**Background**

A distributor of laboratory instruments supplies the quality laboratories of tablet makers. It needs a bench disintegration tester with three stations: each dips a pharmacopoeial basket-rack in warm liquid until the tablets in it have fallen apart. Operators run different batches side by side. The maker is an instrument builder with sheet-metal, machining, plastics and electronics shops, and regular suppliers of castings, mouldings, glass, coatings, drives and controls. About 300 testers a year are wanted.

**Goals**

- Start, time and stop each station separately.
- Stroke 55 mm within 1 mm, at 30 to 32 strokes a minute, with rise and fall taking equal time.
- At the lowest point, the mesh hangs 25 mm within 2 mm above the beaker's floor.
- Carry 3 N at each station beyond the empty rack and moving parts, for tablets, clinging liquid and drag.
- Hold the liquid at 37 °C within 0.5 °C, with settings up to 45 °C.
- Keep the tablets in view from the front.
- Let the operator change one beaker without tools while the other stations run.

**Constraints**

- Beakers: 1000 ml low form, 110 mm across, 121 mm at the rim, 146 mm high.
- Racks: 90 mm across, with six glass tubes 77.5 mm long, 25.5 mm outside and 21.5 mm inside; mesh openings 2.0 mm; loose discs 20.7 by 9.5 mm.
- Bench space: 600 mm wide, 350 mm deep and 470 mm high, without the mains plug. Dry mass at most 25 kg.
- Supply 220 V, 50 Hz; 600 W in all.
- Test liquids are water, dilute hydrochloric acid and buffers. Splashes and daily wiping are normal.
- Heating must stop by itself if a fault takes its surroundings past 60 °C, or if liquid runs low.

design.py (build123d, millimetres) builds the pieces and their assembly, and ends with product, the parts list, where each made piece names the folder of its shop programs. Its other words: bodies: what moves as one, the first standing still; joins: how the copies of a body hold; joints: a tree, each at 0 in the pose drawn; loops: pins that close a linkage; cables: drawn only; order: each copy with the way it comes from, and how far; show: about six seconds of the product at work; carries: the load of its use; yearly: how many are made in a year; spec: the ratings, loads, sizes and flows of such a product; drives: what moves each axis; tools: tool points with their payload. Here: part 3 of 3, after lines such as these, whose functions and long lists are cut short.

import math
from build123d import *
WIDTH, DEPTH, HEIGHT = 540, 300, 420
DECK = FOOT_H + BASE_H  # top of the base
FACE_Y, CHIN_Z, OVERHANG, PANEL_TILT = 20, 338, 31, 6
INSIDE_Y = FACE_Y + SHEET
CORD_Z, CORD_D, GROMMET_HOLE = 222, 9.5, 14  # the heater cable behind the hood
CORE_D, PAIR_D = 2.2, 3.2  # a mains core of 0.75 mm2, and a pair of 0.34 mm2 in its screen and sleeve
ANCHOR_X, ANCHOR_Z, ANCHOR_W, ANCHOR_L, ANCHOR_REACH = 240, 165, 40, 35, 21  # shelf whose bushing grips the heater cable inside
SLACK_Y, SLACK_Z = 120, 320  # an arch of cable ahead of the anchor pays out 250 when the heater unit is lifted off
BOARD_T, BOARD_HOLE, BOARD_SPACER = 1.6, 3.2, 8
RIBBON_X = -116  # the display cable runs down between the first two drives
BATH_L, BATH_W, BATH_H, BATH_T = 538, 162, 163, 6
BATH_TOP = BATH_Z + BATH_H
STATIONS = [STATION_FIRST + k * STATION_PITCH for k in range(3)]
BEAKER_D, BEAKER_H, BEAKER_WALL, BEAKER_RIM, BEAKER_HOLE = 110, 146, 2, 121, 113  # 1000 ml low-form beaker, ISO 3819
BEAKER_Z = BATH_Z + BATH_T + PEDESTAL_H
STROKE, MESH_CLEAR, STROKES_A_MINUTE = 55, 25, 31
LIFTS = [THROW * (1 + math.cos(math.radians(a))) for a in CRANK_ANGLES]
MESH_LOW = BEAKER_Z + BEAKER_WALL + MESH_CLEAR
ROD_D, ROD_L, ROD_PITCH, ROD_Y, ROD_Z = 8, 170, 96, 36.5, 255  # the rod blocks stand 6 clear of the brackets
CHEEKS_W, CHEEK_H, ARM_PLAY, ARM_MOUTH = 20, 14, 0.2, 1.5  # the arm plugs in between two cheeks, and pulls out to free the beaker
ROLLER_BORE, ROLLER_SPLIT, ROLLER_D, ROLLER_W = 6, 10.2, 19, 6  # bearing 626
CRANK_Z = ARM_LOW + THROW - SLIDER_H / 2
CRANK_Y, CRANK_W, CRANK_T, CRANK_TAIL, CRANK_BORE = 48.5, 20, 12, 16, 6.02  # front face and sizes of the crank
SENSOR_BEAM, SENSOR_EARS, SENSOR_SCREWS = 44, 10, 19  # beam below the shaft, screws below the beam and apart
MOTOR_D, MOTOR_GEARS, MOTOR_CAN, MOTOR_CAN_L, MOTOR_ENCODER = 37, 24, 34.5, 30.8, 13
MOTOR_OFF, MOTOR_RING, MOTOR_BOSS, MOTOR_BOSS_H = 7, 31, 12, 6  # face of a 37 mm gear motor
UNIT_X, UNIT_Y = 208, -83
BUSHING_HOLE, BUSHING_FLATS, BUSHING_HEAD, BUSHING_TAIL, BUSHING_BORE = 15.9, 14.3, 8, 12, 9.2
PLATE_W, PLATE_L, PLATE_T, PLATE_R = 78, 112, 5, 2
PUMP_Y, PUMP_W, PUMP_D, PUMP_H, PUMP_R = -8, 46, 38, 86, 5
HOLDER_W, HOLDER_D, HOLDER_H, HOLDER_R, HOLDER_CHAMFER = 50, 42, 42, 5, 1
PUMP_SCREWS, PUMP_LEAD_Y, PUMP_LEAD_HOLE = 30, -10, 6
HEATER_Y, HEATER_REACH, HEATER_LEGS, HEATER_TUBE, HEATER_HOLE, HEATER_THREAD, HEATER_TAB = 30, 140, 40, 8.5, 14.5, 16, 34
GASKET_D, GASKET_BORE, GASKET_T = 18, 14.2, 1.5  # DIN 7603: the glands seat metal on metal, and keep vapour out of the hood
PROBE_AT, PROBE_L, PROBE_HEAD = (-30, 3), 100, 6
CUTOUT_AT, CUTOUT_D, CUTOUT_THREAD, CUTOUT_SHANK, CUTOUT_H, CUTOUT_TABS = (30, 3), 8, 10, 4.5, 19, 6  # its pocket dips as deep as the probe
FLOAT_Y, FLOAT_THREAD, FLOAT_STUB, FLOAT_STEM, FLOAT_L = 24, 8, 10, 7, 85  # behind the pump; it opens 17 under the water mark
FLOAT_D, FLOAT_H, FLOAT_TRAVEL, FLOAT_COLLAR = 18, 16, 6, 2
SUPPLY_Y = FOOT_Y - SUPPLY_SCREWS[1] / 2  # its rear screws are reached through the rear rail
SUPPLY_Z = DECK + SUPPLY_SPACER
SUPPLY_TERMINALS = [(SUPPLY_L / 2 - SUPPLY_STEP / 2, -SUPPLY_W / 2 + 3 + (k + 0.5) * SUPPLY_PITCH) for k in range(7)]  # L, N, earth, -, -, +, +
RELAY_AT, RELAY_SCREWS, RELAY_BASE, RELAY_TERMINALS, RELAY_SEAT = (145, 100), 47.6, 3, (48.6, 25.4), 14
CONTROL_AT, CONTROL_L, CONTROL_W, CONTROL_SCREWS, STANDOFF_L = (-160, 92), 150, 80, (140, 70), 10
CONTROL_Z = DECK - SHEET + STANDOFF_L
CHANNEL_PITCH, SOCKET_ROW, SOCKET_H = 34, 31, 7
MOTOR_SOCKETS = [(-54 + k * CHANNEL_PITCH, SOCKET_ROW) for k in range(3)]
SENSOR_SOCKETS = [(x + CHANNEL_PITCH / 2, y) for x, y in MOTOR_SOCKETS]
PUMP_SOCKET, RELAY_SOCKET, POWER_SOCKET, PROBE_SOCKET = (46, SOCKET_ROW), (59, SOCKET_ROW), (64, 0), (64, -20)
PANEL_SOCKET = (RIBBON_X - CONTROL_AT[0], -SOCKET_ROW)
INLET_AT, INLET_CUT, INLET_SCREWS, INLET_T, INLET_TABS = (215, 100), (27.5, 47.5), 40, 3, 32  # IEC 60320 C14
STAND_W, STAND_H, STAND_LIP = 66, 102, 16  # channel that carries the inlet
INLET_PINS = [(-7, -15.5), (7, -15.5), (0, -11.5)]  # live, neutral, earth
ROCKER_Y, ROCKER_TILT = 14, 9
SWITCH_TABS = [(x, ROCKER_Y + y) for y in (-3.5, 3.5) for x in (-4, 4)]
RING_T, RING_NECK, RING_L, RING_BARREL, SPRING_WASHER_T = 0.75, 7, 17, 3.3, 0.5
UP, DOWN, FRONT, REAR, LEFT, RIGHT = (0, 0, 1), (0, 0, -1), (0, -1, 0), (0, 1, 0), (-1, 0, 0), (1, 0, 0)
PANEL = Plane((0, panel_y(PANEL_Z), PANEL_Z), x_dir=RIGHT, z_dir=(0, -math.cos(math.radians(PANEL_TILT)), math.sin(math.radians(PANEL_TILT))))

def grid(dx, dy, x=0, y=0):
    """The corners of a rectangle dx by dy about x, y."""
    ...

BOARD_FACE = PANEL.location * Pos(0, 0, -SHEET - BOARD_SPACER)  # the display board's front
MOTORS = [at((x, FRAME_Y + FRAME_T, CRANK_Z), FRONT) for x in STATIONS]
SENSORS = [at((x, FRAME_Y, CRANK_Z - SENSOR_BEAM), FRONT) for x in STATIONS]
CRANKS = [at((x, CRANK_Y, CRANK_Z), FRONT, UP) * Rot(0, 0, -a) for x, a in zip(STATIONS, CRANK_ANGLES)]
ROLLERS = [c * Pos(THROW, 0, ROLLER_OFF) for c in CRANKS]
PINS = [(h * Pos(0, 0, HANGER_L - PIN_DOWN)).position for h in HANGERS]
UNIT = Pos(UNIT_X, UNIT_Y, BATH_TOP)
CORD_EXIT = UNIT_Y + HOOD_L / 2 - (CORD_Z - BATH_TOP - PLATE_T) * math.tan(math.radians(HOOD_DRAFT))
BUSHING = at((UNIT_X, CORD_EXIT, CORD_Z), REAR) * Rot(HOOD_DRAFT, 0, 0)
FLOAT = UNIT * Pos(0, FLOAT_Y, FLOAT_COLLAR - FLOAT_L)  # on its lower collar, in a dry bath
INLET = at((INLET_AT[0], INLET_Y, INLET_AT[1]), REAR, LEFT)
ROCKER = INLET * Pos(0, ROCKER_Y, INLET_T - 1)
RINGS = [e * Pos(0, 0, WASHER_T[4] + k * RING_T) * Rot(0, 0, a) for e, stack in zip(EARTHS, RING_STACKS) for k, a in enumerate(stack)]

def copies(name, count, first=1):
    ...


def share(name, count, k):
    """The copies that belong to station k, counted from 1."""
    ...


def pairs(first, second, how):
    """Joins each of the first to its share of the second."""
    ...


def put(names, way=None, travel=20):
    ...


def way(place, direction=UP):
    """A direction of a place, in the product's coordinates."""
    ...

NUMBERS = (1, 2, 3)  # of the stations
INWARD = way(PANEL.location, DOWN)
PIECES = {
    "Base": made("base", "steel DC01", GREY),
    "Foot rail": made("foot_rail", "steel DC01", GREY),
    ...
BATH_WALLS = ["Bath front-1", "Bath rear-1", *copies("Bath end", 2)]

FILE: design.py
JOINS = [
    *pairs(copies("Foot rail", 2) + ["Inlet stand-1"], ["Base-1"], "weld"),  # stitch welds, before the coat
    *[[f"Foot nut-{k + 1}", f"Foot rail-{k % 2 + 1}", "press"] for k in range(4)],
    *pairs(copies("Standoff", 4) + copies("Relay nut", 2) + copies("Earth stud", 3) + copies("Dock pin", 2), ["Base-1"], "press"),  # all nuts, studs and standoffs in sheet are self-clinching
    *pairs(copies("Side panel", 2) + copies("Bracket", 12) + ["Cord anchor-1"], ["Cabinet front-1"], "weld"),  # the sides by a dressed seam; brackets, anchor and angles by spots
    *pairs(copies("Bracket nut", 12), copies("Bracket", 12), "press"),
    *pairs(copies("Rear angle", 2), copies("Side panel", 2), "weld"),
    *pairs(copies("Floor angle", 2), copies("Side panel", 2), "weld"),
    *pairs(copies("Cabinet nut", 2) + copies("Cover nut", 2) + copies("Board stud", 10) + ["Earth stud-4"], ["Cabinet front-1"], "press"),
    *pairs(copies("Cabinet nut", 4, 3), copies("Floor angle", 2), "press"),
    *pairs(copies("Cover nut", 6, 3), copies("Rear angle", 2), "press"),
    ["Earth stud-5", "Rear cover-1", "press"],
    ["Grommet-1", "Cabinet front-1", "snap"],
    *pairs(copies("Slot mask", 3) + ["Overlay-1"], ["Cabinet front-1"], "glue"),  # self-adhesive, like the mat
    ["Face film-1", "Overlay-1", "glue"],
    *pairs(copies("LED display", 4) + copies("Key switch", 8) + ["Heating lamp-1", "Fault lamp-1"], ["Display board-1"], "solder"),
    *pairs(copies("Hanger pin", 3), copies("Hanger rod", 3), "press"),
    *pairs(copies("Tang pin", 6), copies("Slider", 3), "press"),
    *pairs(copies("Lift arm", 3), copies("Plunger ball", 3), "snap"),  # the detent: with the basket off, a pull of about 15 N unplugs the arm, and the beaker lifts out
    *pairs(copies("Circlip", 12), copies("Linear ball bush", 6), "snap"),
    *pairs(copies("Glass tube", 18), copies("Mesh", 3), "rests"),  # captive under the cover, with end play
    *pairs(copies("Disc", 18), copies("Mesh", 3), "rests"),
    ["Mat-1", "Base-1", "glue"],
    ["Bath floor-1", "Mat-1", "rests"],  # the dock pins keep it within 0.5 of its place
    *pairs(BATH_WALLS + copies("Pedestal", 3), ["Bath floor-1"], "glue"),  # the whole bath is solvent bonded
    *pairs(BATH_WALLS, ["Bath top-1"], "glue"),
    *[[end, wall, "glue"] for end in BATH_WALLS[2:] for wall in BATH_WALLS[:2]],
    *pairs(copies("Beaker", 3), copies("Pedestal", 3), "rests"),
    ["Heater plate-1", "Bath top-1", "rests"],  # glands, probe, cut-out and holder keep it within 3 of its place; it lifts off
    *pairs(copies("Hood insert", 4), ["Hood-1"], "press"),  # knurled, and melted in
    ["Lead seal-1", "Pump holder-1", "press"],
    ["Strain relief-1", "Hood-1", "snap"],
    ["Strain relief-2", "Cord anchor-1", "snap"],
]

BODIES, LOOPS = {"frame": ["Base-1"], "rocker": ["Mains rocker-1"], "float": ["Float-1"]}, []
JOINTS = [
    {"name": "mains switch", "type": "hinge", "on": "frame", "moves": "rocker", "at": list(ROCKER.position), "axis": way(INLET, REAR), "range": [0, 2 * ROCKER_TILT], "holds_by": ["Mains rocker-1", "Mains inlet-1"]},
    {"name": "float", "type": "slide", "on": "frame", "moves": "float", "at": list(FLOAT.position), "axis": list(UP), "range": [0, FLOAT_TRAVEL], "holds_by": "load"},
]
for k, x, lift, roller, pin_at in zip(NUMBERS, STATIONS, LIFTS, ROLLERS, PINS):
    BODIES[f"crank {k}"] = [f"{name}-{k}" for name in ("Crank", "Gear motor shaft", "Crank set screw", "Index flag", "Wave washer", "Roller spacer", "Crank pin", "Roller inner ring")] + share("Flag screw", 2, k)
    BODIES[f"roller {k}"] = [f"Roller outer ring-{k}"]
    BODIES[f"slider {k}"] = [f"Slider-{k}", f"Lift arm-{k}", f"Ball plunger-{k}", f"Plunger ball-{k}", *share("Linear ball bush", 2, k), *share("Circlip", 4, k), *share("Tang pin", 2, k)]
    BODIES[f"basket {k}"] = [name for piece, count in (("Hanger rod", 1), ("Hanger pin", 1), ("Hanger washer", 1), ("Hanger nut", 1), ("Steel plate", 2), ("Tube plate", 2), ("Mesh", 1), ("Tie post", 3), ("Upper basket washer", 3), ("Upper basket screw", 3), ("Lower basket washer", 3), ("Lower basket screw", 3), ("Glass tube", 6), ("Disc", 6)) for name in share(piece, count, k)]
    centre = list((roller * Pos(0, 0, ROLLER_W / 2)).position)
    JOINTS += [
        {"name": f"crank {k}", "type": "hinge", "on": "frame", "moves": f"crank {k}", "at": [x, CRANK_Y, CRANK_Z], "axis": list(REAR)},
        {"name": f"roller {k}", "type": "hinge", "on": f"crank {k}", "moves": f"roller {k}", "at": centre, "axis": list(REAR)},
        {"name": f"lift {k}", "type": "slide", "on": "frame", "moves": f"slider {k}", "at": [x, ROD_Y, centre[2]], "axis": list(UP), "range": [-lift, STROKE - lift]},  # the crank's dead centres end the stroke
        {"name": f"swing {k}", "type": "hinge", "on": f"slider {k}", "moves": f"basket {k}", "at": list(pin_at), "axis": list(RIGHT), "range": [-2.5, 2.5], "slack": True},  # the beaker's wall ends the swing; the pin also lifts out of its notch
    ]
    LOOPS.append({"between": [f"slider {k}", f"roller {k}"], "type": "slot", "at": centre, "axis": list(REAR), "along": list(RIGHT)})


def drive_steps(k):
    """One lift unit, built on the bench."""
    crank, bush = CRANKS[k - 1], share("Linear ball bush", 2, k)
    clips, blocks = share("Circlip", 4, k), share("Rod block", 2, k)
    return [
        put(f"Drive frame-{k}"),
        put([f"Gear motor-{k}", f"Gear motor shaft-{k}"], REAR, 30),
        put(share("Motor screw", 4, k), FRONT),
        put(f"Index sensor-{k}", FRONT),
        put(share("Sensor screw", 2, k), FRONT),
        {"group": f"crank {k}", "steps": [
            put(f"Crank-{k}"),
            put(f"Index flag-{k}", REAR),
            put(share("Flag screw", 2, k), REAR),
            put(f"Wave washer-{k}", FRONT),
            put(f"Roller spacer-{k}", FRONT),
            put([f"Roller inner ring-{k}", f"Roller outer ring-{k}"], FRONT),
            put(f"Crank pin-{k}", FRONT, 30),
        ]},
        put(f"@crank {k}", FRONT, 30),
        put(f"Crank set screw-{k}", way(crank, REAR)),
        {"group": f"guide {k}", "steps": [
            put(f"Slider-{k}"),
            put(share("Tang pin", 2, k), RIGHT, CHEEKS_W + 5),
            put([f"Ball plunger-{k}", f"Plunger ball-{k}"], RIGHT),
            put(bush, UP, 50),
            put(clips[0::2], UP),
            put(clips[1::2], DOWN),
            put(share("Guide rod", 2, k), UP, ROD_L),
            put(blocks[0], DOWN),
            put(blocks[1], UP),
            put(share("Rod set screw", 4, k), FRONT),
        ]},
        put(f"@guide {k}", FRONT, 60),
        put(share("Block screw", 4, k), REAR),
    ]


def basket_steps(k):
    """The tubes and their discs go in before the top closes them in."""
    steel, clear = share("Steel plate", 2, k), share("Tube plate", 2, k)
    return [
        put(steel[0]),
        put(f"Mesh-{k}", UP),
        put(clear[0], UP),
        put(share("Tie post", 3, k), UP),
        put(share("Lower basket washer", 3, k), DOWN),
        put(share("Lower basket screw", 3, k), DOWN),
        put(share("Glass tube", 6, k), UP),
        put(share("Disc", 6, k), UP, 90),
        {"group": f"basket top {k}", "steps": [
            put(f"Hanger rod-{k}"),
            put(f"Hanger pin-{k}", RIGHT),
            put(steel[1], DOWN),
            put(clear[1], DOWN),
            put(f"Hanger washer-{k}", DOWN),
            put(f"Hanger nut-{k}", DOWN),
        ]},
        put(f"@basket top {k}", UP, 30),
        put(share("Upper basket washer", 3, k), UP),
        put(share("Upper basket screw", 3, k), UP),
    ]


def hook_on(k):
    """Seen from its place: the basket tilts out of the notch, clears the arm's tip, leaves the beaker and comes forward. The arm stands in the top 5 of its stroke."""
    tilt, unhook, forward = 1.5, 4.3, 10.5
    pivot = PINS[k - 1] - (0, unhook / math.sin(math.radians(tilt)), 0)
    rise = BEAKER_Z + BEAKER_H + 4.1 - MESH_LOW - LIFTS[k - 1] - unhook
    return {"put": [f"@basket {k}"], "turn": {"at": list(pivot), "axis": list(RIGHT), "angle": tilt}, "path": [[0, -forward, 0], [0, -rise * math.tan(math.radians(tilt)), rise], [0, -200, 0]]}


def terminals(*numbers):
    return [f"{name}-{k}" for k in numbers for name in ("Earth terminal", "Terminal sleeve")]


BEAKER_WAY = [[0, 0, CHIN_Z - BEAKER_Z - BEAKER_H - 3], [0, -4, 5], [0, -3, 6], [0, -200, 0]]  # with the arm out, a beaker rises, steps forward past the head's edge, and is free

ORDER = [
    put("Base-1"),
    put(copies("Standoff", 4) + copies("Relay nut", 2) + copies("Earth stud", 3) + copies("Dock pin", 2), DOWN, 30),
    *[step for k in (1, 2) for step in ({"group": f"rail {k}", "steps": [put(f"Foot rail-{k}"), put([f"Foot nut-{k}", f"Foot nut-{k + 2}"], UP)]}, put(f"@rail {k}", DOWN, 30))],
    put("Inlet stand-1", UP),
    put(["Mains inlet-1", "Mains rocker-1"], REAR, 40),
    put(copies("Inlet screw", 2), REAR),
    put(copies("Inlet nut", 2), FRONT),
    put(copies("Foot", 4), DOWN),
    put(copies("Foot screw", 4), DOWN),
    put(copies("Supply spacer", 4), UP),
    put(["Power supply-1", "Solid state relay-1", "Control board-1"], UP),
    put(copies("Supply washer", 4), DOWN, 30),
    put(copies("Supply screw", 4), DOWN, 30),
    put(copies("Relay screw", 2) + copies("Control board screw", 4), UP, 30),
    put(copies("Earth washer", 3), UP),
    put(terminals(1, 2, 4), UP),
    put(terminals(3), UP),
    put(copies("Spring washer", 2), UP),
    put(copies("Earth nut", 2), UP),

    {"group": "cabinet", "steps": [
        put("Cabinet front-1"),
        put(copies("Cabinet nut", 2), UP),
        put(copies("Cover nut", 2), FRONT),
        put(copies("Board stud", 10), way(PANEL.location)),
        put("Earth stud-4", DOWN),
        *[{"group": f"bracket {k}", "steps": [put(f"Bracket-{k}"), put(f"Bracket nut-{k}", FRONT, 10)]} for k in range(1, 13)],
        put([f"@bracket {k}" for k in range(1, 13)], REAR, 140),
        put("Cord anchor-1", REAR, 140),
        *[step for k, side in ((1, LEFT), (2, RIGHT)) for step in (
            {"group": f"rear angle {k}", "steps": [put(f"Rear angle-{k}"), put(copies("Cover nut", 3, 3 * k), FRONT)]},
            {"group": f"floor angle {k}", "steps": [put(f"Floor angle-{k}"), put(copies("Cabinet nut", 2, 2 * k + 1), UP)]},
            {"group": f"side {k}", "steps": [put(f"Side panel-{k}"), put([f"@rear angle {k}"], [-c for c in side]), put([f"@floor angle {k}"], [-c for c in side])]},
            put(f"@side {k}", side, 30),
        )],
        put(copies("Slot mask", 3), REAR, 140),
        put("Grommet-1", FRONT),
        put("Earth washer-4", UP),
        put(terminals(6), UP),
        put("Spring washer-4", UP),
        put("Earth nut-4", UP),
        put(copies("Board spacer", 10), INWARD, 170),
        {"group": "display", "steps": [
            put("Display board-1"),
            put(copies("LED display", 4) + copies("LED display segments", 4), way(PANEL.location)),
            put(copies("Key switch", 8) + copies("Key cap", 8), way(PANEL.location)),
            put(["Heating lamp-1", "Fault lamp-1"], way(PANEL.location)),
        ]},
        put("@display", INWARD, 170),
        put(copies("Board nut", 10), INWARD, 170),
        put("Overlay-1", way(PANEL.location)),
        put("Face film-1", way(PANEL.location)),
    ]},
    put("@cabinet", UP, 60),
    put(copies("Cabinet screw", 6), DOWN, 30),
    *[step for k in NUMBERS for step in ({"group": f"drive {k}", "steps": drive_steps(k)}, put(f"@drive {k}", REAR, 230), put(share("Frame screw", 4, k), REAR, 100))],
    put("Mat-1", UP),
    {"group": "bath", "steps": [
        put("Bath floor-1"),
        put(copies("Pedestal", 3), UP),
        put("Bath rear-1", UP),
        put(copies("Bath end", 2), UP),
        put("Bath top-1", FRONT, BATH_W),
        put("Bath front-1", FRONT),
    ]},
    put("@bath", FRONT, 180),
    {"group": "heater unit", "steps": [
        put("Heater plate-1"),
        put("Temperature probe-1", UP, 110),
        put("Thermal cut-out-1", UP, 110),
        put(["Float switch-1", "Float-1"], DOWN),
        put(copies("Heater gasket", 2), DOWN),
        put(["Heater-1", *copies("Heater gland", 2), *copies("Heater terminal", 2)], DOWN, 50),
        put("Earth link-1", UP, 40),
        put(copies("Lock washer", 2), UP, 40),
        put(copies("Heater nut", 2), UP, 40),
        put("Pump holder-1", DOWN),
        put(["Pump-1", "Pump strainer-1"], DOWN),
        put(copies("Pump washer", 2), UP),
        put(copies("Pump screw", 2), UP, 60),
        put("Lead seal-1", UP),
        put("Earth washer-6", UP),
        put(terminals(8), UP),
        put("Spring washer-6", UP),
        put("Earth screw-1", UP),
        {"group": "hood", "steps": [put("Hood-1"), put(copies("Hood insert", 4), DOWN), put("Strain relief-1", way(BUSHING))]},
        put("@hood", UP, 40),
        put(copies("Hood screw", 4), DOWN),
    ]},
    {"put": ["@heater unit"], "path": [[0, 0, HEATER_REACH + GASKET_T + 2], [0, -150, 0]]},  # its cable is fed through grommet and anchor, and then wired
    put("Strain relief-2", UP),
    {"put": terminals(5), "path": [[0, 0, STAND_H + 8], [0, 130, 0]]},
    put("Spring washer-3", UP),
    put("Earth nut-3", UP),
    {"put": copies("Beaker", 3), "path": BEAKER_WAY},
    put(copies("Lift arm", 3), FRONT, 40),
    *[step for k in NUMBERS for step in ({"group": f"basket {k}", "steps": basket_steps(k)}, hook_on(k))],
    {"group": "cover", "steps": [
        put("Rear cover-1"),
        put("Earth stud-5", REAR),
        put("Earth washer-5", FRONT),
        put(terminals(7), FRONT),
        put("Spring washer-5", FRONT),
        put("Earth nut-5", FRONT),
    ]},
    put("@cover", REAR, 50),
    put(copies("Cover screw", 8), REAR),
]


def cable(d, colour, *corners):
    """A cable that stands still; it rounds each corner at a little over three diameters."""
    points = [Vector(c) for c in corners]
    runs = [(b - a).normalized() for a, b in zip(points, points[1:])]
    through = [(points[0], runs[0])]
    for corner, before, after in zip(points[1:], runs, runs[1:]):
        reach = 3.2 * d * math.tan(math.radians(before.get_angle(after)) / 2)
        through += [(corner - before * reach, before), (corner + after * reach, after)]
    through.append((points[-1], runs[-1]))
    return {"d": d, "finish": f"{colour} plastic", "through": [["frame", [round(c, 2) for c in p], [round(c, 3) for c in run]] for p, run in through]}


def drop(point, level):
    """Comes straight down from a level onto a terminal or socket."""
    x, y, _ = point
    return [(x, y, level), point]


def rise(point, level):
    return drop(point, level)[::-1]


def socket(place, dx=0, dy=0):
    return (CONTROL_AT[0] + place[0] + dx, CONTROL_AT[1] + place[1] + dy, CONTROL_Z + BOARD_T + SOCKET_H)


def tab(place, behind=0):
    return (INLET * Pos(*place, -INLET_TABS - behind)).position


def crimp(k, ahead=15):
    """Runs straight into the barrel of earth terminal k."""
    return [(RINGS[k - 1] * Pos(x, 0, RING_BARREL / 2)).position for x in (RING_L + ahead, RING_NECK + 4)]


def core(place, down=0):
    """Where a core leaves the heater cable inside the cabinet."""
    return CORD_END + (*place, -down)


def hood_point(x, y, z):
    return (UNIT * Pos(x, y, z)).position


def hood_core(place):
    """Where a core leaves the heater cable in the hood."""
    return hood_point(place[0], CORD_Y, CORD_H + place[1])


CORD_END = Vector(ANCHOR_X, INSIDE_Y + ANCHOR_REACH, ANCHOR_Z - 2 * BUSHING_TAIL)
LIVE_CORE, NEUTRAL_CORE, EARTH_CORE, PUMP_PAIR, SENSOR_PAIR = (2.5, 1.1), (-2.5, 1.1), (2.5, -1.1), (0, 2.2), (0, -2.2)  # places in the cable's section
CORD_Y, CORD_H = CORD_EXIT - BUSHING_TAIL - UNIT_Y, CORD_Z - BATH_TOP  # the cable's end in the hood
SUPPLY_LIVE, SUPPLY_NEUTRAL, SUPPLY_EARTH, SUPPLY_MINUS, SUPPLY_BOND, SUPPLY_PLUS, _ = [(x, SUPPLY_Y + y, SUPPLY_Z + 19.5) for x, y in SUPPLY_TERMINALS]
RELAY_MINUS, RELAY_PLUS, RELAY_LOAD, RELAY_LINE = [(x, y, DECK + RELAY_SEAT + 3.5) for x, y in grid(*RELAY_TERMINALS, *RELAY_AT)]
MOTOR_PLUGS = [(m * Pos(0, -MOTOR_OFF - 14, -MOTOR_GEARS - MOTOR_CAN_L - 6)).position for m in MOTORS]
SENSOR_LEADS = [(p * Pos(3.5, -SENSOR_EARS, 10)).position for p in SENSORS]
RIBBON = BOARD_FACE * Pos(RIBBON_X, 0, -BOARD_T - SOCKET_H)
CUTOUT_LINE, CUTOUT_LOAD = [hood_point(CUTOUT_AT[0], CUTOUT_AT[1] + s * CUTOUT_TABS / 2, PLATE_T + CUTOUT_H) for s in (-1, 1)]
FLOAT_LEAD, PROBE_LEAD = hood_point(0, FLOAT_Y, FLOAT_STUB), hood_point(*PROBE_AT, PLATE_T + PROBE_HEAD)
LIVE, NEUTRAL, EARTH = "brown", "blue", "#9ab52c"

# Rails
#   220 V, 2.7 A: C14 inlet, 5 A fuse in the live, two-pole switch; 0.75 mm2 cores
#       heater 500 W, 2.3 A: solid state relay 10 A, heater cable, 55 C cut-out in the water, and the element's own thermal fuse; all tabs take insulated push-ons
#       24 V supply 108 W
#       earth: inlet to a stud of its own on the base; from the base to supply, cabinet, rear cover and the heater unit's earth screw,
#           which holds the link to the heater's sheath on the bare plate
#   24 V, 4.5 A: supply to J1 of the control board, fused at 3 A; 0.5 mm2 pair; its minus is bonded to earth at the supply
#       gear motors 1 to 3, 0.35 A rated and limited to 0.64 A: bridges U3 to U5 drive and brake them to 31 rpm; six-core leads to J2 to J4
#       pump, 0.25 A: switch Q1, J8, through the heater cable
#       relay's control, 12 mA: switch Q2, J9
#   5 V, 1 A: converter U2 on the control board
#       motor encoders: inputs of the controller U1, in the motors' leads
#       index sensors 1 to 3: inputs of U1, three-core leads to J5 to J7
#       bath probe, in series with the float switch: analogue input of U1, J10, through the heater cable;
#           at low water, or with the unit lifted out, the loop opens, and U1 stops heater and pump and lights the fault lamp
#       display board, 0.35 A: eight-core cable from J11
#   The heater cable is a stock hybrid servo cable, 4 G 0.75 + 2 x (2 x 0.34), 1000 V, with one core spare. Its two pairs keep their
#   screens and sleeves to their ends, and the screens are crimped in with the earth core: earthed metal parts them from the mains.
#   The mains switch cuts all drives; the tester has no holding brakes, fan or stop button.
CABLES = [
    cable(CORE_D, LIVE, tab(INLET_PINS[0]), tab(INLET_PINS[0], 12), tab(SWITCH_TABS[0], 12), tab(SWITCH_TABS[0])),
    cable(CORE_D, NEUTRAL, tab(INLET_PINS[1]), tab(INLET_PINS[1], 12), tab(SWITCH_TABS[1], 12), tab(SWITCH_TABS[1])),
    cable(CORE_D, LIVE, tab(SWITCH_TABS[2]), tab(SWITCH_TABS[2], 24), *drop(RELAY_LINE, 80)),
    cable(CORE_D, LIVE, *rise(RELAY_LINE, 64), (140, 60, 64), *drop(SUPPLY_LIVE, 70)),
    cable(CORE_D, NEUTRAL, tab(SWITCH_TABS[3]), tab(SWITCH_TABS[3], 34), *drop(SUPPLY_NEUTRAL, 84)),
    cable(CORE_D, EARTH, tab(INLET_PINS[2]), tab(INLET_PINS[2], 20), *crimp(1)),
    cable(CORE_D, EARTH, *crimp(2, 85)[::-1], (80, SUPPLY_EARTH[1], 72), *drop(SUPPLY_EARTH, 72)),
    cable(CORE_D, EARTH, *rise(SUPPLY_EARTH, 84), *drop(SUPPLY_BOND, 84)),
    cable(CORE_D, EARTH, *crimp(3)[::-1], *rise((185, 96, 55), 212), *crimp(7, 75)),  # long enough to set the cover aside
    cable(CORE_D, EARTH, *crimp(4, 20)[::-1], *crimp(6)),
    cable(2, "red", *rise(SUPPLY_PLUS, 76), *drop(socket(POWER_SOCKET, dy=2), 76)),
    cable(2, "black", *rise(SUPPLY_MINUS, 76), *drop(socket(POWER_SOCKET, dy=-2), 76)),
    cable(1.5, "red", *rise(RELAY_PLUS, 85), *drop(socket(RELAY_SOCKET, dx=-1.25), 85)),
    cable(1.5, "black", *rise(RELAY_MINUS, 80), *drop(socket(RELAY_SOCKET, dx=1.25), 80)),
    *[cable(4, "grey", *rise(plug, level), *drop(socket(place), level - 20)) for plug, place, level in zip(MOTOR_PLUGS, MOTOR_SOCKETS, (190, 150, 122))],
    *[cable(3, "black", lead, lead + (60.5, 0, 0), (lead.X + 60.5, lead.Y, level), *drop(socket(place), level)) for lead, place, level in zip(SENSOR_LEADS, SENSOR_SOCKETS, (150, 116, 98))],
    cable(5, "grey", RIBBON.position, (RIBBON_X, socket(PANEL_SOCKET)[1], RIBBON.position.Z - 5), socket(PANEL_SOCKET)),
    cable(CORD_D, "black", hood_point(0, CORD_Y, CORD_H), *rise((UNIT_X, SLACK_Y, CORD_Z), SLACK_Z), *drop(CORD_END, SLACK_Z)),
    cable(CORE_D, LIVE, core(LIVE_CORE), core(LIVE_CORE, 35), *drop(RELAY_LOAD, 70)),
    cable(CORE_D, NEUTRAL, core(NEUTRAL_CORE), core(NEUTRAL_CORE, 50), *drop(SUPPLY_NEUTRAL, 76)),
    cable(CORE_D, EARTH, core(EARTH_CORE), core(EARTH_CORE, 15), (256, 48, 105), (250, 100, 100), crimp(5)[0] + (0, 0, 30), *crimp(5)),  # a detour gives it slack
    cable(PAIR_D, "black", core(PUMP_PAIR), core(PUMP_PAIR, 15), (150, 40, 105), (-60, 45, 91), *drop(socket(PUMP_SOCKET), 91)),
    cable(PAIR_D, "white", core(SENSOR_PAIR), core(SENSOR_PAIR, 25), (150, 33, 95), (-60, 33, 76), *drop(socket(PROBE_SOCKET), 76)),
    cable(CORE_D, LIVE, hood_core(LIVE_CORE), hood_point(8, 12, 31), *drop(CUTOUT_LINE, BATH_TOP + 32)),
    cable(CORE_D, LIVE, *rise(CUTOUT_LOAD, BATH_TOP + HEATER_TAB), hood_point(HEATER_LEGS / 2, 17, HEATER_TAB), hood_point(HEATER_LEGS / 2, HEATER_Y - 0.4, HEATER_TAB)),
    cable(CORE_D, NEUTRAL, hood_core(NEUTRAL_CORE), hood_point(-6, HEATER_Y, HEATER_TAB), hood_point(3.15 - HEATER_LEGS / 2, HEATER_Y, HEATER_TAB)),
    cable(CORE_D, EARTH, hood_core(EARTH_CORE), hood_point(6, HEATER_Y, 20), *crimp(8, 11)),
    cable(PAIR_D, "black", hood_core(PUMP_PAIR), *drop(hood_point(0, PUMP_Y + PUMP_LEAD_Y, -HOLDER_H), CORD_Z + PUMP_PAIR[1])),
    cable(PAIR_D, "white", hood_core(SENSOR_PAIR), *drop(FLOAT_LEAD, CORD_Z + SENSOR_PAIR[1])),
    cable(PAIR_D, "white", *rise(FLOAT_LEAD, CORD_Z - 2), *drop(PROBE_LEAD, CORD_Z - 2)),
]

SPEED = 6 * STROKES_A_MINUTE  # degrees a second

product = {
    "name": "Tablet disintegration tester",
    "yearly": 300,
    "pieces": PIECES,
    "bodies": BODIES,
    "joins": JOINS,
    "joints": JOINTS,
    "loops": LOOPS,
    "drives": [{"joint": f"crank {k}", "by": [f"Gear motor-{k}", f"Gear motor shaft-{k}"], "rated": 0.5, "peak": 1.1, "speed": SPEED} for k in NUMBERS],  # the bridge's current limit sets the peak
    "tools": [{"on": f"Lift arm-{k}", "at": list(pin_at), "payload_kg": 0.3} for k, pin_at in zip(NUMBERS, PINS)],
    "carries": [{"on": ["Bath floor-1"], "newtons": 120}],  # water to the brim
    "cables": CABLES,
    "order": ORDER,
    "show": [
        {"light": True, "move": {"crank 1": 90}, "seconds": 90 / SPEED, "steady": True},
        {"move": {"crank 1": 180, "crank 2": 90}, "seconds": 90 / SPEED, "steady": True},
        {"move": {"crank 1": 1080, "crank 2": 990, "crank 3": 900}, "seconds": 900 / SPEED, "steady": True},
    ],
    "spec": {"size": [WIDTH, DEPTH, HEIGHT], "grams": 22000, "volts": 220, "watts": 600, "hot": {"Heater-1": 80, "Heater gasket-1": 55, "Heater gasket-2": 55}, "work": [{"drive": f"crank {k}", "by": "motor", "out": f"lift {k}", "travel": STROKE, "newtons": 3, "rated": 500} for k in NUMBERS]},
}
